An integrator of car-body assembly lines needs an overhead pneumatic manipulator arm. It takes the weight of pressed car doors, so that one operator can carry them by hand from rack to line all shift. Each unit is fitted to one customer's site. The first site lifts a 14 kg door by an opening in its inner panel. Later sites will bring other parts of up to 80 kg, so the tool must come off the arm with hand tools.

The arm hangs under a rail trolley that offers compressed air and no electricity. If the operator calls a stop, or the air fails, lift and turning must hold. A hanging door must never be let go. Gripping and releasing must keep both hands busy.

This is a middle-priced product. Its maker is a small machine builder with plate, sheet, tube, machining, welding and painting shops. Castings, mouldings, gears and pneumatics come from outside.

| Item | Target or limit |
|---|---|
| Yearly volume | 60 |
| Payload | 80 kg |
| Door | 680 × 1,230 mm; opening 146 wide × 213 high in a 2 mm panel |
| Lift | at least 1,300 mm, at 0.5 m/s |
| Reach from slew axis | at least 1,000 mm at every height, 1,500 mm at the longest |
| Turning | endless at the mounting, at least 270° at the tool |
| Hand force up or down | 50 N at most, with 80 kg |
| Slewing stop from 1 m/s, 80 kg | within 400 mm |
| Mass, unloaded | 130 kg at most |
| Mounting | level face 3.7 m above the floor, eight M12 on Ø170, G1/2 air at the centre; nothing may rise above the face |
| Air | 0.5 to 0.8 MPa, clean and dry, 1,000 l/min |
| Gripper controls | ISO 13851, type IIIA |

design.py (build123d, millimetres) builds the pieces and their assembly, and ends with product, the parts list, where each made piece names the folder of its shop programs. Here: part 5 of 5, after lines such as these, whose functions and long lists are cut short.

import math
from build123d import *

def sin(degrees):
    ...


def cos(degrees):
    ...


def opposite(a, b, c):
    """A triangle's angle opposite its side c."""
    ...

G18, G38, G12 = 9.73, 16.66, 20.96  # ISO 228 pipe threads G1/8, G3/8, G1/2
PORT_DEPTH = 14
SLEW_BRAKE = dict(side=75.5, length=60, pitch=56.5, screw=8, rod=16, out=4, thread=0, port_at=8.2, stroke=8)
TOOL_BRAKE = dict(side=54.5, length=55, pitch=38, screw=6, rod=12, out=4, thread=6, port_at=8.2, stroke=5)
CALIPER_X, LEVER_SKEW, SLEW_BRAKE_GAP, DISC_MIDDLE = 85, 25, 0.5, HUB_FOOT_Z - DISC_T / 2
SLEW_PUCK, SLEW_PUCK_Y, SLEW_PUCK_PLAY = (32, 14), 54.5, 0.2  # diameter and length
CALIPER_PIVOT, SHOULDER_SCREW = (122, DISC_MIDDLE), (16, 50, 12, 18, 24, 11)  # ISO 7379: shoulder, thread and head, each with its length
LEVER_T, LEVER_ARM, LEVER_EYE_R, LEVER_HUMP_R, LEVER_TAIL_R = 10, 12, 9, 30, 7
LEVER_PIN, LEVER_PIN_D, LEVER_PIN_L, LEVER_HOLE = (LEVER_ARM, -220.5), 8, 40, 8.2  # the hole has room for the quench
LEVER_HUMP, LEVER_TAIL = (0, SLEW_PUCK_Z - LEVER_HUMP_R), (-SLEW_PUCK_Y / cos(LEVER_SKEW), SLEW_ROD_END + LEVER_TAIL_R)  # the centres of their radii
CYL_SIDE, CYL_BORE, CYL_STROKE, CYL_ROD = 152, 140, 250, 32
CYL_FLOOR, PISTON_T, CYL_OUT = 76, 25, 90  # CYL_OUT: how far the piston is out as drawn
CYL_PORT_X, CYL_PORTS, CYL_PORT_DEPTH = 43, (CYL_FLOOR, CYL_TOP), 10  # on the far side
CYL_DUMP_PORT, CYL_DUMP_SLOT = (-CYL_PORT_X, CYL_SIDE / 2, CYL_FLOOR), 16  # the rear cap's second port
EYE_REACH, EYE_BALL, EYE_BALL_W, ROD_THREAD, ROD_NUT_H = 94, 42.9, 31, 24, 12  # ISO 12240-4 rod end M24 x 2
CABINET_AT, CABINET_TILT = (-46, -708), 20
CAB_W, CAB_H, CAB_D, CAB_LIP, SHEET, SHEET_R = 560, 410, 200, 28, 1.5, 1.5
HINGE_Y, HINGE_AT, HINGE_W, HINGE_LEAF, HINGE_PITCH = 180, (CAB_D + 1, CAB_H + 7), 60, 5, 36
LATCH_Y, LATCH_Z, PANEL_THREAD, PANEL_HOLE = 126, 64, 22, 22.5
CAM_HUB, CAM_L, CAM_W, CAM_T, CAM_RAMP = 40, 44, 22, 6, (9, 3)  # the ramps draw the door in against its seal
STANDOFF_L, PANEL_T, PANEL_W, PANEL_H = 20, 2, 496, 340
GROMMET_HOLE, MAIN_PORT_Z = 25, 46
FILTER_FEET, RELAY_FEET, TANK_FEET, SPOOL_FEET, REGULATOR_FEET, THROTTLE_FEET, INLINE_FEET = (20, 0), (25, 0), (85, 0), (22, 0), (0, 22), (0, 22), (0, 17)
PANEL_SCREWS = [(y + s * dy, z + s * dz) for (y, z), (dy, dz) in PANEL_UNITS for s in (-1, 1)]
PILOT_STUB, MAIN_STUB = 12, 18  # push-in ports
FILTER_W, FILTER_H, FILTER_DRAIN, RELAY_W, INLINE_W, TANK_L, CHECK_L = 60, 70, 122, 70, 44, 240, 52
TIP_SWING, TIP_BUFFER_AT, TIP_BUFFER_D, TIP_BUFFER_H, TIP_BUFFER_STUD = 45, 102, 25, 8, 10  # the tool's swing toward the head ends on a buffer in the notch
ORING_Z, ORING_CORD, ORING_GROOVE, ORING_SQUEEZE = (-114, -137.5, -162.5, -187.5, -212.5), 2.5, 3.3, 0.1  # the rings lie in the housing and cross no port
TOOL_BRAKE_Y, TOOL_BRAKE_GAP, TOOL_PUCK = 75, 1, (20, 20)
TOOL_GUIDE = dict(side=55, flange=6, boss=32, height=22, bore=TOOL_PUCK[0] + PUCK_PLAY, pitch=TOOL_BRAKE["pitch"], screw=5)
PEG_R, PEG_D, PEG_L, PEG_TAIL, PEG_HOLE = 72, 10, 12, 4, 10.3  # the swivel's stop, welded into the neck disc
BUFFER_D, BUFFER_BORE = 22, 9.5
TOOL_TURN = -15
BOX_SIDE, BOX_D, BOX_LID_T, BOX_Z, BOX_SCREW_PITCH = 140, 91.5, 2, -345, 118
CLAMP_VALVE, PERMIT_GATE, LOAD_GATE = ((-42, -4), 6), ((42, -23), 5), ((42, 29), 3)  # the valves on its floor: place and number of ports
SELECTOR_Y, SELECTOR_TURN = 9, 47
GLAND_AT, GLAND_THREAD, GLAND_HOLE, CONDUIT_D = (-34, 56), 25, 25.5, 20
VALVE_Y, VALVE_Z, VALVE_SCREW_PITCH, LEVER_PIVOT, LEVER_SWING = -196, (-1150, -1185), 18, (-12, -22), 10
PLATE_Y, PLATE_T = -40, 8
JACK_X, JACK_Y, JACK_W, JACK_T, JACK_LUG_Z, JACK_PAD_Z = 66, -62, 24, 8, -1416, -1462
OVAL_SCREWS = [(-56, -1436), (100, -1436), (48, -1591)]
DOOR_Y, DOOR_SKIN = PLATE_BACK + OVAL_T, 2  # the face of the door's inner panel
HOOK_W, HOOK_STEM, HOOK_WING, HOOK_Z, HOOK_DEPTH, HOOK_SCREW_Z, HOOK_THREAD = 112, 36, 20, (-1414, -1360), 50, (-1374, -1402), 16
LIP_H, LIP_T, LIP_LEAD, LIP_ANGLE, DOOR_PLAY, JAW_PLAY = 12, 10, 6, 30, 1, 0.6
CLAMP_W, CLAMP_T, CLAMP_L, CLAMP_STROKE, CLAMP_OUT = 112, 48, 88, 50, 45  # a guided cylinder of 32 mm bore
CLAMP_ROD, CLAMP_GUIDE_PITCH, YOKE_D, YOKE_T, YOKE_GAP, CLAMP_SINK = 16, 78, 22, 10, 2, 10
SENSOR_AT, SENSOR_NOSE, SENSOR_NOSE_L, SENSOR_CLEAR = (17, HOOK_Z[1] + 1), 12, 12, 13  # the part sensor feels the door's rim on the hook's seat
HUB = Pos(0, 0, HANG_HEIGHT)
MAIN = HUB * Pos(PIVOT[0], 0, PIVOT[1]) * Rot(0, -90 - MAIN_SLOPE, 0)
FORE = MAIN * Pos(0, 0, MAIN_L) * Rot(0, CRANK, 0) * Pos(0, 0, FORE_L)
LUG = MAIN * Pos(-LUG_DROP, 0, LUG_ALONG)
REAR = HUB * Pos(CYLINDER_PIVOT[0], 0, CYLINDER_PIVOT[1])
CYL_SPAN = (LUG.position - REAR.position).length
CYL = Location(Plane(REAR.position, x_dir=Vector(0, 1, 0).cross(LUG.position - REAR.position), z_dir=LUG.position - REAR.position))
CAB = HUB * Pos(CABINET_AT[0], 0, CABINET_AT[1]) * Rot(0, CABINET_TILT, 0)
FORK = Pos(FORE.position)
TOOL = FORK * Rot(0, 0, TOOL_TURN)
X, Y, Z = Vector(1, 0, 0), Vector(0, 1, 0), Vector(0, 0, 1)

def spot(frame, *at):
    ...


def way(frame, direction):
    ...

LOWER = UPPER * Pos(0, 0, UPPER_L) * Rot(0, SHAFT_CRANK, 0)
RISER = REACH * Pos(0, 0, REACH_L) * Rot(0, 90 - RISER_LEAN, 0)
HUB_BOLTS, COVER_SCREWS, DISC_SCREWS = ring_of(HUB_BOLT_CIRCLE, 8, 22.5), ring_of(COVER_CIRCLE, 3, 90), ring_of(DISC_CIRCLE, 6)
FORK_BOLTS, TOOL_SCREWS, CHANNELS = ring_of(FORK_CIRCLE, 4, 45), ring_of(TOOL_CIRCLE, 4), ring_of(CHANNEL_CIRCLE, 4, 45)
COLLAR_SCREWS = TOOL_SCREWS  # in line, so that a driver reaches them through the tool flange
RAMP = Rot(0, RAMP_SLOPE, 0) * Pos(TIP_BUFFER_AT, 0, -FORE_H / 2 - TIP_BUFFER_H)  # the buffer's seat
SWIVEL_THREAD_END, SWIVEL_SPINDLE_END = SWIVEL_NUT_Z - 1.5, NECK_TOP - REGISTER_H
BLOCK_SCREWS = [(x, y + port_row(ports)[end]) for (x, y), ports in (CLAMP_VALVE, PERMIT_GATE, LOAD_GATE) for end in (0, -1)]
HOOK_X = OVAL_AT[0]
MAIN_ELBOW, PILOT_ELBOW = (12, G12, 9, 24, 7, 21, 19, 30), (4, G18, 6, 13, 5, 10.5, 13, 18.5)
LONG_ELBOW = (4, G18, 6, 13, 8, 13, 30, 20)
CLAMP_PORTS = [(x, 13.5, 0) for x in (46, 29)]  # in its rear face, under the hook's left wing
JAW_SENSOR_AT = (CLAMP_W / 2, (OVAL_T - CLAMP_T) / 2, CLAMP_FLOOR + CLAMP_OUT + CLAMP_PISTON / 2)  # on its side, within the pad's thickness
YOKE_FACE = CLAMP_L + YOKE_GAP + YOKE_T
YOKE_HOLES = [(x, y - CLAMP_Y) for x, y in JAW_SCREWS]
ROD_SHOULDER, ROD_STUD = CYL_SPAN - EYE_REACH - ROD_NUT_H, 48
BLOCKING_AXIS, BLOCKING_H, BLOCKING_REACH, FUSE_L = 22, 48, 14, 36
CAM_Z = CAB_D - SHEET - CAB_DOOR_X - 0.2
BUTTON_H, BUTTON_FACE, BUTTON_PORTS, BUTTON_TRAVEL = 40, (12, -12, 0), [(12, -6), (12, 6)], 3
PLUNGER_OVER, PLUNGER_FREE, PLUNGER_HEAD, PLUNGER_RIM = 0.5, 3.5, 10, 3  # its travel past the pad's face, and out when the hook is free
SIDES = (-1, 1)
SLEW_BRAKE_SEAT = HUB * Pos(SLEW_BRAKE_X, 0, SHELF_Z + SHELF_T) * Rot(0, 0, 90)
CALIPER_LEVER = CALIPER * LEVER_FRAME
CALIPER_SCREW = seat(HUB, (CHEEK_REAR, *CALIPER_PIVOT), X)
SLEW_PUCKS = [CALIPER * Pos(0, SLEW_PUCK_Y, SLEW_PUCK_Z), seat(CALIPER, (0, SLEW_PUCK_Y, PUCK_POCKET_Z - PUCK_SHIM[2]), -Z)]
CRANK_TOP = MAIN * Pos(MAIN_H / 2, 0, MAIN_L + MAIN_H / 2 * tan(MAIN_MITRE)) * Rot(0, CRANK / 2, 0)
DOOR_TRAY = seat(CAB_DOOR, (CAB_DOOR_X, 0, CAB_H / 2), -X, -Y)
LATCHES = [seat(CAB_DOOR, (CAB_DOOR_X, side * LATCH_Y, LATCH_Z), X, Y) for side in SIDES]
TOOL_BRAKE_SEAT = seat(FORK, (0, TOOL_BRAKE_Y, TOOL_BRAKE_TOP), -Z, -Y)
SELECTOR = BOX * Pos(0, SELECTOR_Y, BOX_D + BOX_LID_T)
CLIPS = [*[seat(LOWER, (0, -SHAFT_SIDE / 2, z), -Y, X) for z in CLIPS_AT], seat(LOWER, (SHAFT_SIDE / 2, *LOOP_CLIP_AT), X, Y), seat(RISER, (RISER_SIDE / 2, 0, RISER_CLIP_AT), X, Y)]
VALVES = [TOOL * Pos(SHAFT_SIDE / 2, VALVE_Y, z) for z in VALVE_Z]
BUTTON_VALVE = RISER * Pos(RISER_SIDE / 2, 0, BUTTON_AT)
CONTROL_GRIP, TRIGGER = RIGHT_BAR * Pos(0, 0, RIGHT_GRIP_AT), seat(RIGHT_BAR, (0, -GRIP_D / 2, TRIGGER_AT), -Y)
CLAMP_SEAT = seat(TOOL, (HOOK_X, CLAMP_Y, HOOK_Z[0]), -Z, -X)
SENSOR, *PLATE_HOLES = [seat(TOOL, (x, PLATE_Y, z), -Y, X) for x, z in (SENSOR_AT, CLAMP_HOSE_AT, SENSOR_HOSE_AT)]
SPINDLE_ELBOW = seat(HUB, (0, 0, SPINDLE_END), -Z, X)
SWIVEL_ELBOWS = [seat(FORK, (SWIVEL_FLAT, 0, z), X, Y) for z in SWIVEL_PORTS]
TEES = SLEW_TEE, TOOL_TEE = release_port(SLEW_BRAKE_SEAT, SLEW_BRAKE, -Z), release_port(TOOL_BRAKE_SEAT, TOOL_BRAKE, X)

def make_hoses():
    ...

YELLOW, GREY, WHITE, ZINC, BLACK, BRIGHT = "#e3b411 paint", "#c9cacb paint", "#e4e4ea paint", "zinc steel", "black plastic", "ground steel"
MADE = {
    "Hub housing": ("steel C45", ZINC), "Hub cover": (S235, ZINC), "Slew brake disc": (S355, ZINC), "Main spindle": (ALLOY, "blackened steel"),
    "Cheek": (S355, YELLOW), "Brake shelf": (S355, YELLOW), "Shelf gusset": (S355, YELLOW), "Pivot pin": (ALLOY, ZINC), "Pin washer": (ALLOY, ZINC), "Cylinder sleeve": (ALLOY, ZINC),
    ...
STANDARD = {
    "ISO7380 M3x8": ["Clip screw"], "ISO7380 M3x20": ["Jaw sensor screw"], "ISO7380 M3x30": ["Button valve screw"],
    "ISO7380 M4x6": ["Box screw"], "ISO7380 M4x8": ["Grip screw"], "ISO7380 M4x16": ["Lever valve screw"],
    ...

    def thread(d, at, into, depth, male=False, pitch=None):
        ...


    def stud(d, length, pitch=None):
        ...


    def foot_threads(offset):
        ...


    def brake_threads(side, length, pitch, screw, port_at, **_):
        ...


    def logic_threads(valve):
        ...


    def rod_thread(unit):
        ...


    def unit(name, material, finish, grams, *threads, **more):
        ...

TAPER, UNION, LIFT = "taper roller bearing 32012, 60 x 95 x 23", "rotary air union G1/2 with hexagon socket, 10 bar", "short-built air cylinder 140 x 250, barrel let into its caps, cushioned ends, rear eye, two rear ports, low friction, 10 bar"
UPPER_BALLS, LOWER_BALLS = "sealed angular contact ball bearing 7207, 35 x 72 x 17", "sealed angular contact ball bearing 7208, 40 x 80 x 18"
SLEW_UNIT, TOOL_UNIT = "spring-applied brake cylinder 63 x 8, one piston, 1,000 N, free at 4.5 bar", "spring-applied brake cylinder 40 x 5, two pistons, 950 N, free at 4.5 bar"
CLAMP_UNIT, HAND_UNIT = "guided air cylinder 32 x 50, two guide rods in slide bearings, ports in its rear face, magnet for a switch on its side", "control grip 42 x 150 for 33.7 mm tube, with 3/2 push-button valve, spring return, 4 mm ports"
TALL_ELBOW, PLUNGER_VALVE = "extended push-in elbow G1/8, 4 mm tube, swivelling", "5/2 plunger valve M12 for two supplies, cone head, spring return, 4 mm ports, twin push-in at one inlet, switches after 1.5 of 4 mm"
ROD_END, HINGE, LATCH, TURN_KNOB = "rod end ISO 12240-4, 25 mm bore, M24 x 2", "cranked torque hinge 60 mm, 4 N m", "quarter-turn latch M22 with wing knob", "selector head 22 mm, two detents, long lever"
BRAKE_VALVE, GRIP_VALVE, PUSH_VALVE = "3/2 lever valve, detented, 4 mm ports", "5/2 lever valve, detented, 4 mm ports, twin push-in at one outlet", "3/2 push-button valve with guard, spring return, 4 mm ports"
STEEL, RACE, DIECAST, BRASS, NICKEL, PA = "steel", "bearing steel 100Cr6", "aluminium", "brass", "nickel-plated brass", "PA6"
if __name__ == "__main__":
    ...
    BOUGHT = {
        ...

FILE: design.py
        "Tool brake cylinder": unit(TOOL_UNIT, DIECAST, "anodised aluminium", 390, brake_threads(**TOOL_BRAKE)[0]), "Tool brake rod": unit(TOOL_UNIT, STEEL, "chrome", 80, rod_thread(TOOL_BRAKE)),
        "Clamp cylinder": unit(CLAMP_UNIT, DIECAST, "anodised aluminium", 1050, *[thread(G18, at, Z, 7.5) for at in CLAMP_PORTS], thread(3, Vector(JAW_SENSOR_AT) - 3 * X, -X, 4.5)),
        "Clamp rod": unit(CLAMP_UNIT, STEEL, "chrome", 620, *[thread(6, (x, y, YOKE_FACE), -Z, YOKE_T) for x, y in YOKE_HOLES]),
        "Pilot check": unit("pilot-operated non-return valve G1/8, 4 mm tube and pilot", BRASS, NICKEL, 30, stud(G18, 6)),
        "Jaw sensor": unit("pneumatic proximity switch for a cylinder's groove, 3/2, 4 mm ports", PA, "grey plastic", 16),
        "Cabinet washer": unit("large washer ISO7093 M8, 24 x 2", STEEL, ZINC, 6), "Tool puck washer": unit("small washer ISO7092 M6, 11 x 1.6", STEEL, ZINC, 1),
        "Mount washer": unit("heavy washer DIN 7349 M8, 21 x 4", STEEL, ZINC, 9),
        "Cheek dowel": unit("slotted spring pin ISO 8752 8 x 20, heavy duty, 42.76 kN", "spring steel", "oiled spring steel", 4.5),
        "Pivot seal": unit("rotary shaft seal 32 x 52 x 7", "rubber NBR", "black rubber", 20),
        "Tip bush": unit("flanged composite bush 20 x 23 x 21.5, flange 30", "steel with bronze and PTFE lining", "tin-plated steel", 20),
        "Cylinder bush": unit("flanged composite bush 30 x 34 x 26, flange 42", "steel with bronze and PTFE lining", "tin-plated steel", 46),
        "Lift cylinder": unit(LIFT, DIECAST, "#9a9ba1 paint", 5200, *[thread(G12, (CYL_PORT_X, CYL_SIDE / 2, z), -Y, CYL_PORT_DEPTH) for z in CYL_PORTS], thread(G12, CYL_DUMP_PORT, -Y, CYL_PORT_DEPTH)),
        "Cylinder barrel": unit(LIFT, DIECAST, "#9d9f97 paint", 2500),
        "Piston rod": unit(LIFT, STEEL, "chrome", 3500, thread(ROD_THREAD, (0, 0, ROD_SHOULDER), Z, ROD_STUD, True, 2)),
        "Blocking valve": unit("pilot-operated blocking valve G1/2 with bleed button, 12 mm tube", BRASS, NICKEL, 180, stud(G12, 9)),
        "Air fuse": unit("hose rupture valve G1/2, shuts at 600 l/min outward, resets by a 0.3 mm bleed", DIECAST, "aluminium", 60, stud(G12, 9), thread(G12, (0, 0, FUSE_L), -Z, 11)),
        "Overspeed valve": unit("excess flow banjo valve G1/2, 12 mm tube, shuts at 90 l/min outward down to a 2 mm orifice", DIECAST, "black paint", 90, stud(G12, 9)),
        "Dump valve": unit("2/2 dump valve G1/2 with silencer, normally shut, 4 mm air pilot, 4,500 l/min, vents down to a set 1.7 bar", DIECAST, "aluminium", 140, stud(G12, 9)),
        "Rod eye": unit(ROD_END, STEEL, ZINC, 570, thread(ROD_THREAD, (0, 0, -EYE_REACH), Z, 42, pitch=2)), "Rod eye ball": unit(ROD_END, RACE, BRIGHT, 170),
        "Lug shim": unit("shim ring 25 x 35 x 1, DIN 988", STEEL, "steel", 4), "Tip shim": unit("shim ring 20 x 28 x 1, DIN 988", STEEL, "steel", 2),
        "Lug clip": unit("R-clip 4 mm, for a 25 mm pin", "spring steel", ZINC, 14, flexible=True), "Tip clip": unit("R-clip 4 mm, for a 20 mm pin", "spring steel", ZINC, 12, flexible=True),
        "Grommet": unit("rubber grommet for a 25 mm hole, 25 x 19", "rubber", "black rubber", 3), "Drain grommet": unit("rubber grommet for a 14 mm hole, 14 x 10", "rubber", "black rubber", 1),
        "Arm grommet": unit("rubber grommet for a 22 mm hole, 22 x 16, 3 mm panel", "rubber", "black rubber", 3),
        "Forearm grommet": unit("rubber grommet for a 22 mm hole, 22 x 16, 4 mm panel", "rubber", "black rubber", 3),
        "Panel grommet": unit("rubber grommet for a 25 mm hole, 25 x 19, 2 mm panel", "rubber", "black rubber", 3),
        "Box grommet": unit("rubber grommet for a 25 mm hole, 25 x 19", "rubber", "black rubber", 3),
        "Plate grommet": unit("rubber grommet for a 14 mm hole, 14 x 11, 8 mm panel", "rubber", "black rubber", 2),
        "Panel standoff": unit("hexagon standoff M5 x 20, female-female", STEEL, ZINC, 6, thread(5, (0, 0, 0), Z, STANDOFF_L)),
        "Box post": unit("hexagon standoff M5 x 90, female-female", STEEL, ZINC, 26, thread(5, (0, 0, 0), Z, BOX_D - SHEET)),
        "Filter regulator": unit("filter regulator with gauge, 5 um, 0.5 to 10 bar", DIECAST, "aluminium", 620, *foot_threads(FILTER_FEET)),
        "Shut-off valve": unit("lockable 3/2 shut-off and dump valve, 12 mm tube, 4 mm tap at its outlet", DIECAST, "aluminium", 260, *foot_threads(INLINE_FEET)),
        "Lowering valve": unit("one-way flow control with air-piloted bypass, 12 mm tube", DIECAST, "aluminium", 280, *foot_threads(INLINE_FEET)),
        "Shuttle valve": unit("shuttle valve, twin 4 mm push-ins at both inlets", DIECAST, "aluminium", 110, *foot_threads(SPOOL_FEET)),
        "Threshold valve": unit("3/2 pressure sequence valve, set to vent below 4.6 bar, resets at 4.9, 4 mm ports", DIECAST, "aluminium", 120, *foot_threads(SPOOL_FEET)),
        "Reservoir": unit("air reservoir 0.4 l, 16 bar, with drain tap", DIECAST, "aluminium", 900, *foot_threads(TANK_FEET), thread(G38, (TANK_L / 2, 0, MAIN_PORT_Z), -X, 18)),
        "Check valve": unit("non-return valve G3/8, 12 mm tube", BRASS, NICKEL, 120, stud(G38, 9)),
        "Relay": unit("pilot-operated precision relay, relieving, 3000 l/min", DIECAST, "aluminium", 650, *foot_threads(RELAY_FEET)),
        "Balance regulator": unit("precision regulator with gauge and key lock, 0.1 to 8 bar", DIECAST, "aluminium", 380, *foot_threads(REGULATOR_FEET)),
        "Changeover valve": unit("3/2 air-piloted changeover valve, 4 mm ports", DIECAST, "aluminium", 150, *foot_threads(SPOOL_FEET)),
        "Fill throttle": unit("needle throttle with lock nut, 12 mm tube, 420 l/min at most", DIECAST, "aluminium", 240, *foot_threads(INLINE_FEET)),
        "Throttle": unit("exhaust throttle with silencer, 12 mm tube", DIECAST, "aluminium", 140, *foot_threads(THROTTLE_FEET)),
        "Door seal": unit("self-adhesive hollow door seal 10 x 16.5, sponge EPDM", "rubber EPDM", "black rubber", 60, flexible=True),
        "Hinge frame leaf": unit(HINGE, "zinc", GREY, 75), "Hinge door leaf": unit(HINGE, "zinc", GREY, 95),
        "Latch housing": unit(LATCH, "PA6-GF30", BLACK, 12, stud(PANEL_THREAD, 18, 1.5)), "Latch knob": unit(LATCH, "PA6-GF30", BLACK, 14, thread(5, (0, 0, CAM_Z - CAM_T + 0.2), Z, 11)),
        "Latch nut": unit("panel nut M22 x 1.5", "PA6-GF30", BLACK, 2, thread(PANEL_THREAD, (0, 0, 0), Z, 5, pitch=1.5)), "Latch cam": unit("ramped cam 44 mm for a quarter-turn latch", "PA6-GF30", BLACK, 13),
        "Upper bearing outer ring": unit(UPPER_BALLS, RACE, BRIGHT, 130), "Upper bearing inner ring": unit(UPPER_BALLS, RACE, BRIGHT, 150),
        "Lower bearing outer ring": unit(LOWER_BALLS, RACE, BRIGHT, 170), "Lower bearing inner ring": unit(LOWER_BALLS, RACE, BRIGHT, 200),
        "Channel plug": unit("screw plug G1/8, hexagon socket, sealant coated", STEEL, ZINC, 4, stud(G18, 8)),
        "Channel fitting": unit("push-in fitting G1/8, 4 mm tube, round body", BRASS, NICKEL, 9, stud(G18, 6)),
        "Stop buffer": unit("polyurethane buffer sleeve 9.5 x 22 x 12, 90 Shore A", "TPU", "black rubber", 4),
        "Tip buffer": unit("polyurethane stop buffer 25 x 8 on a steel M6 stud", "TPU", "black rubber", 12, stud(6, TIP_BUFFER_STUD)),
        "Clamp valve": unit("5/2 valve, two air pilots, bistable, 4 mm ports, twin push-in at its inlet", DIECAST, "aluminium", 80, *logic_threads(CLAMP_VALVE)),
        "Permit gate": unit("pneumatic AND element, 4 mm ports, twin push-ins at both inlets", DIECAST, "aluminium", 50, *logic_threads(PERMIT_GATE)),
        "Load gate": unit("pneumatic NOT element, 4 mm ports", DIECAST, "aluminium", 40, *logic_threads(LOAD_GATE)),
        "Distributor": unit("push-in distributor block, five 4 mm ports", "PBT-GF30", BLACK, 45),
        "Two-hand valve": unit("pneumatic two-hand control block ISO 13851 type IIIA, 0.5 s, 4 mm ports", DIECAST, "aluminium", 120),
        "Control grip": unit(HAND_UNIT, DIECAST, "#35363a plastic", 260), "Trigger": unit(HAND_UNIT, PA, BLACK, 3),
        "Cable tie": unit("cable tie 3.6 x 140, nylon, 180 N", PA, "white plastic", 0.7, flexible=True),
        "Gland": unit("conduit gland M25 for 20 mm conduit", PA, BLACK, 30, stud(GLAND_THREAD, 10, 1.5)), "Gland nut": unit("lock nut M25 x 1.5", PA, BLACK, 3, thread(GLAND_THREAD, (0, 0, 0), Z, 5, pitch=1.5)),
        "Selector bezel": unit(TURN_KNOB, PA, BLACK, 13, stud(PANEL_THREAD, 14, 1.5)), "Selector knob": unit(TURN_KNOB, PA, BLACK, 14),
        "Selector valve": unit("3/2 valve for a 22 mm selector head, 4 mm ports", PA, "grey plastic", 60, thread(PANEL_THREAD, (0, 0, -BOX_LID_T), -Z, 16, pitch=1.5)),
        "Tommy screw": unit("tommy screw M10 x 55 with sliding bar", STEEL, ZINC, 130, stud(10, 55)),
        "Grip": unit("handle grip 42 x 150 for 22 mm tube", "rubber", "#35363a plastic", 110), "Conduit clip": unit("conduit clip for 20 mm conduit", PA, "white plastic", 8),
        "Brake valve": unit(BRAKE_VALVE, DIECAST, "#30323a paint", 70, *[thread(4, (0, 0, s * VALVE_SCREW_PITCH / 2), -X, 10) for s in SIDES]), "Brake lever": unit(BRAKE_VALVE, STEEL, ZINC, 25),
        "Grip valve": unit(GRIP_VALVE, DIECAST, "#30323a paint", 70, *[thread(4, (0, 0, s * VALVE_SCREW_PITCH / 2), -X, 10) for s in SIDES]), "Grip lever": unit(GRIP_VALVE, STEEL, ZINC, 25),
        "Button valve": unit(PUSH_VALVE, DIECAST, "aluminium", 60), "Button": unit(PUSH_VALVE, PA, BLACK, 3),
        "Part sensor": unit(PLUNGER_VALVE, DIECAST, "aluminium", 70, stud(SENSOR_NOSE, SENSOR_NOSE_L)), "Sensor plunger": unit(PLUNGER_VALVE, STEEL, BRIGHT, 6),
        "Car door": unit("pressed car door, the workpiece", STEEL, "#a9b0b5 paint", 14000, prop=True)}

    COUNT = {
        **dict.fromkeys(["Main bearing cup", "Main bearing cone", "Main nut", "Cheek", "Pivot pin", "Lug", "Pivot seal", "Door stop", "Pivot bearing outer ring", "Pivot bearing inner ring",
                         "Outer spacer", "Tip bush", "Cylinder bush", "Eye spacer", "Cabinet side", "Upper bracket screw", "Lower bracket screw", "Balance regulator", "Hinge frame leaf", "Hinge door leaf",
                         "Latch housing", "Latch knob", "Latch nut", "Latch cam", "Cam screw", "Fork ear", "Carrier screw", "Button valve screw", "Foot screw", "Foot nut",
                         "Hook screw", "Jaw screw", "Ear screw", "Dowel", "Crank gusset", "Cable tie", "Shelf gusset", "Slew brake puck", "Carrier dowel"], 2),
        **dict.fromkeys(["Cheek screw", "Cheek dowel", "Shelf screw", "Pin washer", "Pin screw", "Cabinet bolt", "Cabinet washer", "Cabinet nut", "Grommet", "Panel standoff", "Standoff screw", "Panel screw",
                         "Shell clinch nut", "Door clinch nut", "Frame hinge screw", "Door hinge screw", "Fork bolt", "Fork nut", "Channel plug", "Channel fitting", "Collar screw", "Tool brake screw",
                         "Box screw", "Box post", "Post screw", "Lid screw", "Shaft screw", "Lever valve screw", "Mount washer", "Mount screw",
                         "Swivel elbow stud", "Swivel elbow", "Clamp screw", "Shaft unit screw"], 4),
        "Cover screw": len(COVER_SCREWS), "Disc screw": len(DISC_SCREWS), "Valve unit screw": len(PANEL_SCREWS), "O-ring": len(ORING_Z), "Oval pad screw": len(OVAL_SCREWS),
        "Block screw": len(BLOCK_SCREWS), "Tee stud": len(TEES), "Tee": len(TEES), "Conduit clip": len(CLIPS), "Clip screw": len(CLIPS), "Panel grommet": 3, "Plate grommet": 3}

    def copies(names):
        """The copies in a list that is parted by commas; a piece's name stands for all its copies."""
        return [copy for name in names.split(", ") for copy in ([name] if name[-1].isdigit() else [f"{name}-{k + 1}" for k in range(COUNT.get(name, 1))])]

    def fitting(kind, k=1):
        return f"{kind} stud-{k}, {kind}-{k}"

    def joined(how, first, others):
        return [[copies(first)[0], other, how] for other in copies(others)]

    def paired(how, firsts, seconds):
        return [[a, b, how] for a, b in zip(copies(firsts), copies(seconds))]

    def put(names, side=None, travel=60, **more):
        step = {"put": [names] if names[0] == "@" else copies(names), **more}
        return step if side is None else {**step, "from": list(side), "travel": travel}

    def pair(name, axis, travel=60):
        """Two copies that come from opposite sides."""
        return [put(f"{name}-{k + 1}", side * axis, travel) for k, side in enumerate(SIDES)]

    def from_below(name, frame, points, drop):
        """Fasteners under a flange, which are brought in from the side."""
        return [put(f"{name}-{k + 1}", path=[[0, 0, -drop], list(way(frame, (x, y, 0)).normalized() * 160 - drop * Z)]) for k, (x, y) in enumerate(points)]

    def group(name, steps, side, travel):
        return [{"group": name, "steps": steps}, put("@" + name, side, travel)]

    def joint(name, kind, on, moves, frame, axis, limits=None, **more):
        return {"name": name, "type": kind, "on": on, "moves": moves, "at": list(frame.position), "axis": list(way(frame, axis)), **({"range": limits} if limits else {}), **more}

    DEEP, TOP_OF_CABINET, INTO_DOOR = way(CAB, X), way(CAB, Z), way(DOOR_TRAY, Z)
    RIGHT, BEHIND, ALONG_ROD, UNDER_ROD = way(TOOL, X), way(TOOL, Y), way(CYL, Z), way(CYL, -X)
    LIFT_SIDES = (REAR.position - MAIN.position).length, (LUG.position - MAIN.position).length
    STROKE_RANGE = [-CYL_OUT, CYL_STROKE - CYL_OUT]
    # the piston's cushioned ends stop the lift: 1,500 of travel at the tip, all of it under the mounting face
    LIFT_RANGE = [round(opposite(*LIFT_SIDES, CYL_SPAN + out) - opposite(*LIFT_SIDES, CYL_SPAN), 2) for out in STROKE_RANGE]
    GUIDE_SHADE = opposite(PEG_R, TOOL_BRAKE_Y, (TOOL_GUIDE["boss"] + BUFFER_D) / 2)
    SWIVEL_RANGE = [round(-270 + GUIDE_SHADE - TOOL_TURN, 1), round(90 - GUIDE_SHADE - TOOL_TURN, 1)]
    TAPPED = {"Jack lug": {"threads": [thread(8, (0, JACK_Y - PLATE_Y, 0), Z, JACK_T)]}}

    def lever_rise(point, angle):
        """How far a point of the caliper's lever rises as its tail swings up."""
        return (LEVER_PIN[0] - point[0]) * sin(angle) + (LEVER_PIN[1] - point[1]) * (1 - cos(angle))

    HUMP_REACH, HUMP_DROP = math.dist(LEVER_HUMP, LEVER_PIN), LEVER_PIN[1] - LEVER_HUMP[1]
    LEVER_STROKE = math.degrees(math.asin(HUMP_DROP / HUMP_REACH) - math.asin((HUMP_DROP - SLEW_BRAKE_GAP) / HUMP_REACH))
    SLEW_BRAKE_STROKE = round(lever_rise(LEVER_TAIL, LEVER_STROKE), 2)
    LEVER_WORN = round(math.degrees(math.asin(SLEW_BRAKE["stroke"] / (LEVER_ARM - LEVER_TAIL[0]))), 1)  # lever and puck follow the cylinder's whole stroke as the linings wear
    CALIPER_FLOAT = round(math.degrees(SLEW_BRAKE_GAP / (CALIPER_PIVOT[0] - SLEW_PUCK_Y + SLEW_PUCK[0] / 2)), 2)
    PANEL_VALVES = "Filter regulator, Shut-off valve, Reservoir, Relay, Lowering valve, Balance regulator, Changeover valve, Fill throttle, Shuttle valve, Threshold valve, Throttle"

    product = {
        "name": "Overhead pneumatic balancing manipulator with door gripper",
        "yearly": 60,
        "pieces": {**{name: {"folder": name.lower().replace(" ", "_"), "material": material, "finish": finish, **TAPPED.get(name, {})} for name, (material, finish) in MADE.items()},
                   **{name: {"bought": size, **({} if size.startswith("ORING") else {"finish": ZINC})} for size, names in STANDARD.items() for name in names}, **BOUGHT},
        "bodies": {
            "hub": copies("Hub housing, Main bearing cup, Lip seal, Union stator, Hub cover, Cover screw, Slew brake disc, Disc screw"),
            "head": copies("Main spindle, Main bearing cone, Main tab washer, Main nut, Union rotor, Cheek, Cheek screw, Cheek dowel, Brake shelf, Shelf gusset, Slew brake cylinder, Shelf screw, Caliper lug, Caliper screw, "
                           "Pivot pin, Pin washer, Pin screw, Cylinder sleeve, Pivot bearing inner ring, Inner spacer, Outer spacer, Cabinet shell, Cabinet side, Near bracket, Far bracket, Cabinet bolt, Cabinet washer, Cabinet nut, "
                           "Upper bracket screw, Lower bracket screw, Grommet, Drain grommet, Panel standoff, Standoff screw, Valve panel, Panel screw, Panel grommet, Check valve, Valve unit screw, "
                           f"{PANEL_VALVES}, Hinge frame leaf, Shell clinch nut, Frame hinge screw, {fitting('Main elbow')}, {fitting('Tee')}"),
            "slew brake": copies("Slew brake rod"), "caliper": copies("Caliper, Caliper pin, Puck shim, Slew brake puck-2"), "caliper lever": copies("Caliper lever"), "slew puck": copies("Slew brake puck-1"),
            "cabinet door": copies("Cabinet door, Door seal, Hinge door leaf, Door stop, Door clinch nut, Door hinge screw, Latch housing, Latch nut"),
            **{f"latch {k}": copies(f"Latch knob-{k}, Latch cam-{k}, Cam screw-{k}") for k in (1, 2)},
            "arm": copies("Main tube, Forearm, Crank gusset, Pivot boss, Tip boss, Lug, Pivot seal, Pivot bearing outer ring, Tip bush, Arm grommet, Forearm grommet, Rod eye ball, Eye spacer, Dowel-1, Lug pin, Lug shim, Lug clip"),
            "cylinder": copies("Lift cylinder, Cylinder barrel, Cylinder bush, Air fuse, Blocking valve, Dump valve, Overspeed valve"),
            "piston": copies("Piston rod, Rod nut, Rod eye"),
            "fork": copies("Fork flange, Fork ear, Dowel-2, Tip pin, Tip shim, Tip clip, Fork bolt, Fork nut, Swivel housing, Tip buffer, O-ring, Upper bearing outer ring, Lower bearing outer ring, Brake carrier, "
                           f"Carrier screw, Carrier dowel, Tool brake cylinder, Tool puck guide, Tool brake screw, Swivel elbow stud, Swivel elbow, {fitting('Tee', 2)}"),
            "tool brake": copies("Tool brake rod, Tool brake puck, Tool puck washer, Tool puck screw"),
            "tool": copies("Swivel spindle, Upper bearing inner ring, Lower bearing inner ring, Swivel tab washer, Swivel nut, Channel plug, Channel fitting, Neck disc, Neck tube, Tool flange, "
                           "Collar screw, Stop peg, Stop buffer, Selector box, Box screw, Box grommet, Box post, Post screw, Clamp valve, Permit gate, Load gate, Block screw, Gland, Gland nut, Selector lid, Lid screw, "
                           "Selector bezel, Selector valve, Shaft flange, Shaft screw, Tommy screw, Tommy nut, Upper shaft, Lower shaft, Shaft stub, Mount plate, Jack pad, Handle plate, Right bar, Handle reach, "
                           "Handle riser, Riser cap, Left bar, Grip, Control grip, Grip screw, Distributor, Two-hand valve, Shaft unit screw, Conduit clip, Clip screw, Cable tie, Brake valve, Grip valve, "
                           "Lever valve screw, Button valve, Button valve screw, Gripper plate, Plate grommet, Mount washer, Mount screw, Jack lug, Jack screw, Jack nut, Oval pad, Oval pad screw, Foot pad, "
                           f"Foot screw, Foot nut, Ear screw, Hook, Hook screw, Clamp cylinder, Clamp screw, Pilot check, Jaw sensor, Jaw sensor screw, Part sensor, Car door, {fitting('Clamp elbow')}"),
            "jaw": copies("Clamp rod, Jaw, Jaw screw"),
            "selector": copies("Selector knob"), "brake lever": copies("Brake lever"), "grip lever": copies("Grip lever"), "button": copies("Button"), "trigger": copies("Trigger"), "plunger": copies("Sensor plunger")},
        "joins": [
            *joined("weld", "Brake shelf", "Cheek, Shelf gusset"), *paired("weld", "Cheek", "Shelf gusset"), *joined("weld", "Cheek-2", "Caliper lug"),
            *joined("weld", "Main tube", "Forearm, Crank gusset, Pivot boss, Lug"), *joined("weld", "Forearm", "Crank gusset, Tip boss"),
            *joined("weld", "Cabinet shell", "Cabinet side"), *joined("weld", "Fork flange", "Fork ear"), *joined("weld", "Neck tube", "Neck disc, Tool flange"), *joined("weld", "Neck disc", "Stop peg"),
            *joined("weld", "Upper shaft", "Shaft flange, Lower shaft"), *joined("weld", "Lower shaft", "Shaft stub, Handle plate, Handle reach"), *joined("weld", "Mount plate", "Shaft stub, Jack pad"),
            *joined("weld", "Handle plate", "Right bar"), *joined("weld", "Handle riser", "Handle reach, Riser cap, Left bar"), *joined("weld", "Gripper plate", "Jack lug"),
            *joined("press", "Hub housing", "Main bearing cup, Lip seal"), *joined("press", "Main spindle", "Main bearing cone-2, Cheek dowel"), *joined("press", "Pivot boss", "Pivot bearing outer ring, Pivot seal"),
            *joined("press", "Tip boss", "Tip bush"), *joined("press", "Lift cylinder", "Cylinder bush"), *joined("press", "Swivel housing", "Upper bearing outer ring, Lower bearing outer ring"),
            *joined("press", "Swivel spindle", "Lower bearing inner ring"), *joined("press", "Stop peg", "Stop buffer"), *joined("press", "Cabinet shell", "Shell clinch nut"), *joined("press", "Cabinet door", "Door clinch nut"),
            *joined("press", "Left bar", "Grip"), *paired("press", "Lug-2, Fork ear-2", "Dowel"), *joined("glue", "Cabinet door", "Door seal"),
            *joined("press", "Caliper", "Caliper pin"), *joined("glue", "Caliper", "Slew brake puck-2"), *joined("press", "Swivel housing", "Carrier dowel"),
            # the bought elbows swivel stiffly on their own seals, and their tubes keep them pointed
            *paired("press", "Main elbow stud, Clamp elbow stud, Swivel elbow stud, Tee stud", "Main elbow, Clamp elbow, Swivel elbow, Tee"),
            # anaerobic compound on the threads that turn or shake and have no lock nut
            *joined("glue", "Main spindle", "Union rotor, Cheek screw, Upper bracket screw"), *joined("glue", "Hub housing", "Disc screw"), *joined("glue", "Swivel spindle", "Collar screw"),
            *joined("glue", "Pivot pin-1", "Pin screw-1, Pin screw-2"), *joined("glue", "Pivot pin-2", "Pin screw-3, Pin screw-4"), *joined("glue", "Tool flange", "Shaft screw"),
            *joined("glue", "Swivel housing", "Carrier screw"), *joined("glue", "Gripper plate", "Mount screw, Clamp screw"), *joined("glue", "Hook", "Hook screw"),
            *joined("glue", "Caliper lug", "Caliper screw"), *joined("glue", "Tool brake rod", "Tool puck screw"), *joined("glue", "Clamp rod", "Jaw screw"),
            *paired("snap", "Lug pin, Tip pin", "Lug clip, Tip clip")],
        "joints": [
            joint("slew", "hinge", "hub", "head", HUB, Z, holds_by="hand"),
            joint("lift", "hinge", "head", "arm", MAIN, Y, LIFT_RANGE),
            joint("cylinder swing", "hinge", "head", "cylinder", CYL, Y),
            joint("stroke", "slide", "cylinder", "piston", CYL, Z, STROKE_RANGE),
            joint("tip", "hinge", "arm", "fork", FORK, Y, [-TIP_SWING, 30], holds_by="load"),
            joint("swivel", "hinge", "fork", "tool", TOOL, Z, SWIVEL_RANGE, holds_by="hand"),
            joint("jaw", "slide", "tool", "jaw", CLAMP_SEAT, -Z, [0, CLAMP_OUT]),  # without the door it runs 5 further
            joint("slew brake", "slide", "head", "slew brake", SLEW_BRAKE_SEAT, Z, [0, SLEW_BRAKE_STROKE]),
            joint("caliper", "hinge", "head", "caliper", CALIPER_SCREW, -Z, [0, CALIPER_FLOAT]),  # it rests on the disc by its upper puck
            joint("caliper lever", "hinge", "caliper", "caliper lever", CALIPER_LEVER * Pos(0, *LEVER_PIN), -X, [0, LEVER_WORN]),
            joint("slew puck", "slide", "caliper", "slew puck", SLEW_PUCKS[0], Z, [0, round(lever_rise(LEVER_HUMP, LEVER_WORN), 1)]),
            joint("tool brake", "slide", "fork", "tool brake", TOOL_BRAKE_SEAT, Z, [0, TOOL_BRAKE_GAP]),
            joint("cabinet door", "hinge", "head", "cabinet door", CAB * Pos(HINGE_AT[0], 0, HINGE_AT[1]), -Y, [-CABINET_TILT, 90], holds_by=["Hinge frame leaf-1", "Hinge door leaf-1"]),
            *[joint(f"latch {k}", "hinge", "cabinet door", f"latch {k}", LATCHES[k - 1], -Z, [0, 90], holds_by=[f"Latch housing-{k}", f"Latch knob-{k}"]) for k in (1, 2)],
            joint("selector", "hinge", "tool", "selector", SELECTOR, Z, [0, 180 - 2 * SELECTOR_TURN], holds_by=["Selector bezel-1", "Selector knob-1"]),
            joint("brake lever", "hinge", "tool", "brake lever", VALVES[0] * Pos(*LEVER_PIVOT), -Z, [0, LEVER_SWING], holds_by=["Brake valve-1", "Brake lever-1"]),
            joint("grip lever", "hinge", "tool", "grip lever", VALVES[1] * Pos(*LEVER_PIVOT), -Z, [0, LEVER_SWING], holds_by=["Grip valve-1", "Grip lever-1"]),
            joint("button", "slide", "tool", "button", BUTTON_VALVE * Pos(*BUTTON_FACE), Y, [0, BUTTON_TRAVEL], holds_by="hand"),
            joint("trigger", "slide", "tool", "trigger", TRIGGER, -Z, [0, BUTTON_TRAVEL], holds_by="hand"),
            joint("plunger", "slide", "tool", "plunger", SENSOR, Z, [0, PLUNGER_OVER], holds_by="load")],  # without the door it stands 3.5 further out
        "loops": [{"between": ["piston", "arm"], "at": list(LUG.position), "axis": list(Y)}],
        "followers": [{"joint": "caliper", "between": ["Slew brake puck-2", "Slew brake disc-1"], "toward": -1},
                      {"joint": "caliper lever", "between": ["Caliper lever-1", "Slew brake rod-1"], "toward": -1},
                      {"joint": "slew puck", "between": ["Slew brake puck-1", "Caliper lever-1"], "toward": -1}],
        "stops": [*[{"joint": "lift", "at": at, "between": ["Piston rod-1", "Lift cylinder-1"]} for at in LIFT_RANGE],
                  {"joint": "tip", "at": -TIP_SWING, "between": ["Tip buffer-1", "Forearm-1"]},
                  {"joint": "cabinet door", "at": 90, "between": ["Door stop-1", "Cabinet shell-1"]},
                  *[{"joint": "swivel", "at": at, "between": ["Stop buffer-1", "Tool puck guide-1"]} for at in SWIVEL_RANGE],
                  {"joint": "slew brake", "at": SLEW_BRAKE_STROKE, "between": ["Slew brake puck-1", "Slew brake disc-1"]},
                  {"joint": "tool brake", "at": TOOL_BRAKE_GAP, "between": ["Tool brake puck-1", "Neck disc-1"]}],
        # rated at 0.7 MPa and peak at 0.8, less friction. The lift cylinder gives 10,700 N, and balances 80 kg at 0.44 to 0.48 MPa at any height.
        # Its lever is 244 mm as drawn, 262 near level, 253 at the top and 160 at the bottom; its brake is the blocking valve, which traps the air.
        # The brakes' figures are their springs': at a friction of 0.35 they hold 25 N m at the swivel and 300 N m at the slew,
        # where a lever of 6 to 1 presses the two pucks with 6,000 and 4,200 N, less its friction
        "drives": [{"joint": "lift", "by": ["Lift cylinder-1", "Piston rod-1"], "rated": 2610, "peak": 2990, "speed": 18, "brake": True},
                   {"joint": "jaw", "by": ["Clamp cylinder-1", "Clamp rod-1"], "rated": 480, "peak": 550, "speed": 60},
                   {"joint": "slew brake", "by": ["Slew brake cylinder-1", "Slew brake rod-1"], "rated": 1000, "peak": 1000, "speed": 50},
                   {"joint": "tool brake", "by": ["Tool brake cylinder-1", "Tool brake rod-1"], "rated": 950, "peak": 950, "speed": 50}],
        "tools": [{"on": "Hook-1", "at": list(spot(TOOL, HOOK_X, DOOR_Y, HOOK_Z[1])), "payload_kg": 80}],
        "carries": [{"on": ["Hook-1"], "newtons": 800}],
        # There is no electric supply. The one rail is dry air at 0.5 to 0.8 MPa, 1,000 l/min at most, from the G1/2 inlet on the slew axis.
        # Lift, in 12 mm tube: union, spindle, filter regulator, shut-off valve, check valve, reservoir, fill throttle, relay, lowering valve, blocking valve, air fuse, cylinder.
        #   The changeover valve gives the relay the loaded setting on LOAD, else the empty one. No tube is open to the cylinder's air ahead of the fuse.
        #   The fuse shuts at 600 l/min: lowering at 0.5 m/s takes 380 with 80 kg, and a burst hose passes 770 or more even with the empty tool.
        #   The fill throttle holds a steady rise to the rated speed. The rod side breathes through the throttle, and the overspeed valve traps it from 0.6 m/s.
        # Four 4 mm lines pass arm and swivel:
        #   SUPPLY  from the shut-off valve's outlet through the threshold valve, which vents it under 0.46 MPa, to the clamp valve, and through the selector (run, park) to the handles
        #   RUN     from the brake lever to both brake cylinders and the blocking valve's pilot. The lever is the stop: it latches and vents RUN, so that the springs brake
        #           slew and swivel and the lift's air is trapped. Parking, the shut-off valve, low pressure and a lost RUN or SUPPLY tube do the same
        #   LOAD    SHUT from the clamp valve, through load gate, part sensor (the door's rim lies on the hook's seat) and jaw sensor (the jaw is on the other rim) in series
        #   PERMIT  from the part sensor's other side, only while the hook's seat is free: the door stands on something, or is gone. A lost tube gives none.
        #           It also opens the dump valve, which drops the cylinder to 0.17 MPa, just over the empty tool's balance, if the load is lost
        # Button and trigger have a line each to the two-hand valve, whose output the grip lever sends on as GRIP or RELEASE. GRIP sets the clamp valve to shut the jaw.
        #   RELEASE cuts SHUT and LOAD at the load gate and lifts the pilot check, which else keeps the jaw shut without air. The jaw's weight keeps its lip behind the rim,
        #   and it is drawn open only on RELEASE and PERMIT (permit gate), when the hook has sunk 3 to 4.5 from under the rim.
        # The lowering valve vents freely only on LOAD or PERMIT (shuttle valve). With neither, a door still hangs: it sinks at 0.25 m/s at most, and stays on hook and jaw,
        #   at the bottom of the lift too. The blocking valve's button bleeds the cylinder for service.
        "cables": make_hoses(),
        "order": [
            put("Hub housing"), put("Main bearing cup-1", Z, 110), put("Main bearing cup-2", -Z),
            *group("main spindle", [put("Main spindle"), put("Union rotor, Union stator", Z), put("Lip seal", Z, 200), put("Main bearing cone-2", Z, 190)], -Z, 200),
            put("Main bearing cone-1", Z, 110), put("Main tab washer", Z, 80), put("Main nut-1", Z, 80), put("Main nut-2", Z, 80), put("Hub cover", Z), put("Cover screw", Z),
            put("Slew brake disc", -Z, 240), put("Disc screw", -Z), put(fitting("Main elbow"), -Z),
            *group("head", [put("Brake shelf"), put("Cheek", -Z, 120), put("Shelf gusset", Z), put("Caliper lug", Y), put("Slew brake cylinder, Slew brake rod", Z, 100), put("Shelf screw", -Z)], -Z, 260),
            put("Cheek screw-1, Cheek screw-2", -Y), put("Cheek screw-3, Cheek screw-4", Y), put("Cheek dowel-1, Cheek dowel-2", -Y), put("Cheek dowel-3, Cheek dowel-4", Y),
            *group("caliper", [put("Caliper"), put("Puck shim", -Z, 70), put("Slew brake puck-2", -Z, 70), put("Slew brake puck-1", -Z), put("Caliper lever", -Z), put("Caliper pin", way(CALIPER_LEVER, X))], X, 90),
            put("Caliper screw", X, 80), put(fitting("Tee"), X, 20),
            *group("arm", [put("Main tube"), put("Pivot boss", Y, 90), put("Forearm", way(FORE, Z)), put("Crank gusset", way(CRANK_TOP, X)), put("Tip boss", Y, 70), *pair("Lug", Y),
                           put("Inner spacer", Y, 70), put("Pivot bearing outer ring-1, Pivot bearing inner ring-1", -Y), put("Pivot bearing outer ring-2, Pivot bearing inner ring-2", Y),
                           *pair("Pivot seal", Y), *pair("Outer spacer", Y), *pair("Tip bush", Y), put("Dowel-1", Y), put("Arm grommet, Forearm grommet", Y)], -X, 200),
            put("Pivot pin-1", -Y, 120),
            *group("cylinder", [put("Lift cylinder, Cylinder barrel, Piston rod"), *pair("Cylinder bush", Y), put("Cylinder sleeve", Y, 90),
                                put("Air fuse, Dump valve, Overspeed valve", Y), put("Blocking valve", Y),
                                put("Rod nut", ALONG_ROD), put("Rod eye, Rod eye ball", ALONG_ROD)], UNDER_ROD, 200),
            put("Pivot pin-2", -Y, 120), put("Pin washer-1, Pin washer-3", -Y), put("Pin washer-2, Pin washer-4", Y), put("Pin screw-1, Pin screw-3", -Y), put("Pin screw-2, Pin screw-4", Y),
            put("Eye spacer", UNDER_ROD), put("Lug pin", Y, 100), put("Lug shim", -Y), put("Lug clip", way(LUG, X)),
            *group("cabinet", [
                put("Cabinet shell"), put("Shell clinch nut", -TOP_OF_CABINET, 20), *pair("Cabinet side", Y), put("Grommet", -DEEP), put("Drain grommet", -TOP_OF_CABINET),
                put("Near bracket, Far bracket", -DEEP), put("Cabinet bolt", -DEEP), put("Cabinet washer", DEEP), put("Cabinet nut", DEEP), put("Panel standoff", DEEP), put("Standoff screw", -DEEP),
                *group("panel", [put("Valve panel"), put("Panel grommet", DEEP), *group("reservoir", [put("Reservoir"), put("Check valve", Y, 20)], DEEP, 60),
                                 put(PANEL_VALVES.replace("Reservoir, ", ""), DEEP), put("Valve unit screw", -DEEP)], DEEP, 240),
                put("Panel screw", DEEP),
                *group("door", [put("Cabinet door"), put("Door clinch nut", INTO_DOOR), put("Door seal", INTO_DOOR),
                                *[put(f"Latch housing-{k}, Latch knob-{k}", -INTO_DOOR) for k in (1, 2)], put("Latch nut", INTO_DOOR), put("Latch cam", INTO_DOOR), put("Cam screw", INTO_DOOR),
                                *[put(f"Hinge frame leaf-{k}, Hinge door leaf-{k}", -INTO_DOOR + Z) for k in (1, 2)], put("Door stop", -INTO_DOOR), put("Door hinge screw", -INTO_DOOR)], DEEP + TOP_OF_CABINET, 120),
                put("Frame hinge screw", TOP_OF_CABINET)], DEEP, 160),
            *pair("Upper bracket screw", Y), *pair("Lower bracket screw", Y),
            *group("swivel", [
                put("Swivel spindle"), put("Channel plug", Z), put("Channel fitting", -Z), put("Lower bearing outer ring, Lower bearing inner ring", Z, 180),
                *group("housing", [put("Swivel housing"), *[put(f"O-ring-{k}", Z, 150) for k in range(len(ORING_Z), 0, -1)]], Z, 190),
                put("Upper bearing outer ring, Upper bearing inner ring", Z), put("Swivel tab washer", Z), put("Swivel nut", Z),
                put("Tip buffer", way(RAMP, Z), 30), *[put(fitting("Swivel elbow", k), X, 40) for k in (1, 2, 3, 4)],
                *group("fork", [put("Fork flange"), put("Fork ear", Z), put("Dowel-2", Y)], Z, 60), put("Fork bolt", Z, 80), *from_below("Fork nut", FORK, FORK_BOLTS, 24),
                *group("tool brake", [put("Brake carrier"), put("Tool brake cylinder, Tool brake rod", -Z), put("Tool puck guide", -Z), put("Tool brake screw", -Z, 80),
                                      put("Tool brake puck", -Z), put("Tool puck washer", -Z), put("Tool puck screw", -Z), put(fitting("Tee", 2), X)], Y, 80),
                # the carrier goes back onto the housing that it was reamed with
                put("Carrier dowel", Y), put("Carrier screw", Y),
                # the four tubes are plugged into the spindle before the neck goes on, and the neck comes off again by its screws alone
                *group("neck", [put("Neck tube"), put("Neck disc", Z), put("Tool flange", -Z), put("Stop peg", Z), put("Stop buffer", Z, 30)], -Z, 60),
                *from_below("Collar screw", TOOL, COLLAR_SCREWS, 24),
                *group("box", [put("Selector box"), put("Box grommet", BEHIND), put("Box post", -BEHIND, 100), put("Post screw", BEHIND), put("Clamp valve, Permit gate, Load gate", -BEHIND, 100), put("Block screw", BEHIND),
                               put("Gland", -Z), put("Gland nut", Z, 15)], -BEHIND, 60),
                put("Box screw", -BEHIND, 100),
                *group("lid", [put("Selector lid"), put("Selector bezel, Selector knob", -BEHIND), put("Selector valve", BEHIND)], -BEHIND, 70), put("Lid screw", -BEHIND)], -Z, 120),
            put("Tip pin", Y, 120), put("Tip shim", -Y), put("Tip clip", -Z, 45),
            *group("shaft", [
                put("Upper shaft"), put("Shaft flange", Z), put("Lower shaft", -Z), put("Shaft stub", BEHIND), put("Mount plate", BEHIND), put("Jack pad", -BEHIND), put("Handle plate", RIGHT), put("Right bar", RIGHT),
                put("Handle reach", -RIGHT), put("Handle riser", Z), put("Riser cap", way(RISER, Z)), put("Left bar", -RIGHT), put("Grip", -RIGHT, 160),
                put("Plate grommet-1", -RIGHT, 20), put("Control grip, Trigger", RIGHT, 80), put("Grip screw", BEHIND, 20),
                put("Distributor, Two-hand valve", way(LOWER, -X)), put("Shaft unit screw", way(LOWER, -X)),
                put("Conduit clip-1, Conduit clip-2, Conduit clip-3", RIGHT), put("Clip screw-1, Clip screw-2, Clip screw-3", RIGHT), put("Conduit clip-4", way(LOWER, X), 15), put("Clip screw-4", way(LOWER, X), 30),
                put("Conduit clip-5", way(RISER, X), 15), put("Clip screw-5", way(RISER, X), 30),
                put("Brake valve, Brake lever", -RIGHT), put("Grip valve, Grip lever", -RIGHT), put("Lever valve screw", RIGHT), put("Button valve, Button", -BEHIND), put("Button valve screw", way(RISER, X), 35)], -Z, 110),
            *from_below("Shaft screw", TOOL, TOOL_SCREWS, 24), put("Tommy screw", RIGHT, 70), put("Tommy nut", -RIGHT),
            *group("gripper", [
                put("Gripper plate"), put("Jack lug", -BEHIND), put("Plate grommet-2, Plate grommet-3", -BEHIND), put("Oval pad, Foot pad", BEHIND),
                put("Oval pad screw, Foot screw, Ear screw", BEHIND), put("Foot nut", -BEHIND), put("Part sensor, Sensor plunger", -BEHIND),
                *group("clamp", [put("Clamp cylinder, Clamp rod"), put("Jaw", -Z), put("Jaw screw", -Z), put("Pilot check", Z), put(fitting("Clamp elbow"), Z), put("Jaw sensor", -RIGHT), put("Jaw sensor screw", -RIGHT)], BEHIND, 80),
                # the tubes are plugged in before the hook covers their fittings
                put("Clamp screw", BEHIND), put("Hook", BEHIND), put("Hook screw", -BEHIND)], BEHIND, 80),
            # the gripper is levelled on its jack before the mount screws are drawn tight
            put("Jack nut", Z), put("Jack screw", Z, 80), put("Mount washer", -BEHIND, 20), put("Mount screw", -BEHIND, 30), put("Cable tie", in_place="tied"),
            put("Car door", path=[[0, 0, LIP_H + 3], list(Z * (LIP_H + 3) + BEHIND * 120)], aside={name: [0, 0, CLAMP_OUT] for name in copies("Clamp rod, Jaw, Jaw screw")})],
        "show": [{"move": {"jaw": CLAMP_OUT / 2, "button": BUTTON_TRAVEL, "trigger": BUTTON_TRAVEL}, "seconds": 0.3}, {"move": {"jaw": 0, "button": 0, "trigger": 0}, "seconds": 0.3},
                 {"move": {"lift": 32, "tip": -32}, "seconds": 1.7}, {"move": {"lift": 8, "tip": -8, "slew": 70, "swivel": -80}, "seconds": 1.7},
                 {"move": {"brake lever": LEVER_SWING, "slew brake": SLEW_BRAKE_STROKE, "tool brake": TOOL_BRAKE_GAP}, "seconds": 0.3}, {"move": {"brake lever": 0, "slew brake": 0, "tool brake": 0}, "seconds": 0.3},
                 {"move": {"lift": 0, "tip": 0, "slew": 0, "swivel": 0}, "seconds": 1.7}],
        # the dowel holes of these two are made in one set-up, with both screws tight, and the two stay a pair
        "tolerances": {"together": [["Swivel housing", "Brake carrier"]]},
        "spec": {"grams": 100000, "loads": [{"on": "Hook-1", "newtons": 800, "way": [0, 0, -1]}, *[{"in": name, "bar": 8} for name in copies("Cylinder barrel, Reservoir, Swivel housing")]],
                 "flows": [{"of": "air", "bar": 8, "in": list(spot(HUB, 0, 0, -PORT_DEPTH)), "out": list(spot(SPINDLE_ELBOW, MAIN_ELBOW[-1] - 2, 0, MAIN_ELBOW[-2])), "bore": 7},
                           *[{"of": "air", "bar": 8, "in": list(spot(place, LONG_ELBOW[-1] - 2, 0, LONG_ELBOW[-2])), "out": list(spot(TOOL, x, y, SWIVEL_SPINDLE_END - PILOT_STUB)), "bore": 2}
                             for place, (x, y) in zip(SWIVEL_ELBOWS, CHANNELS)]]},
        "stands": False, "mounted": ["Hub housing-1"]}
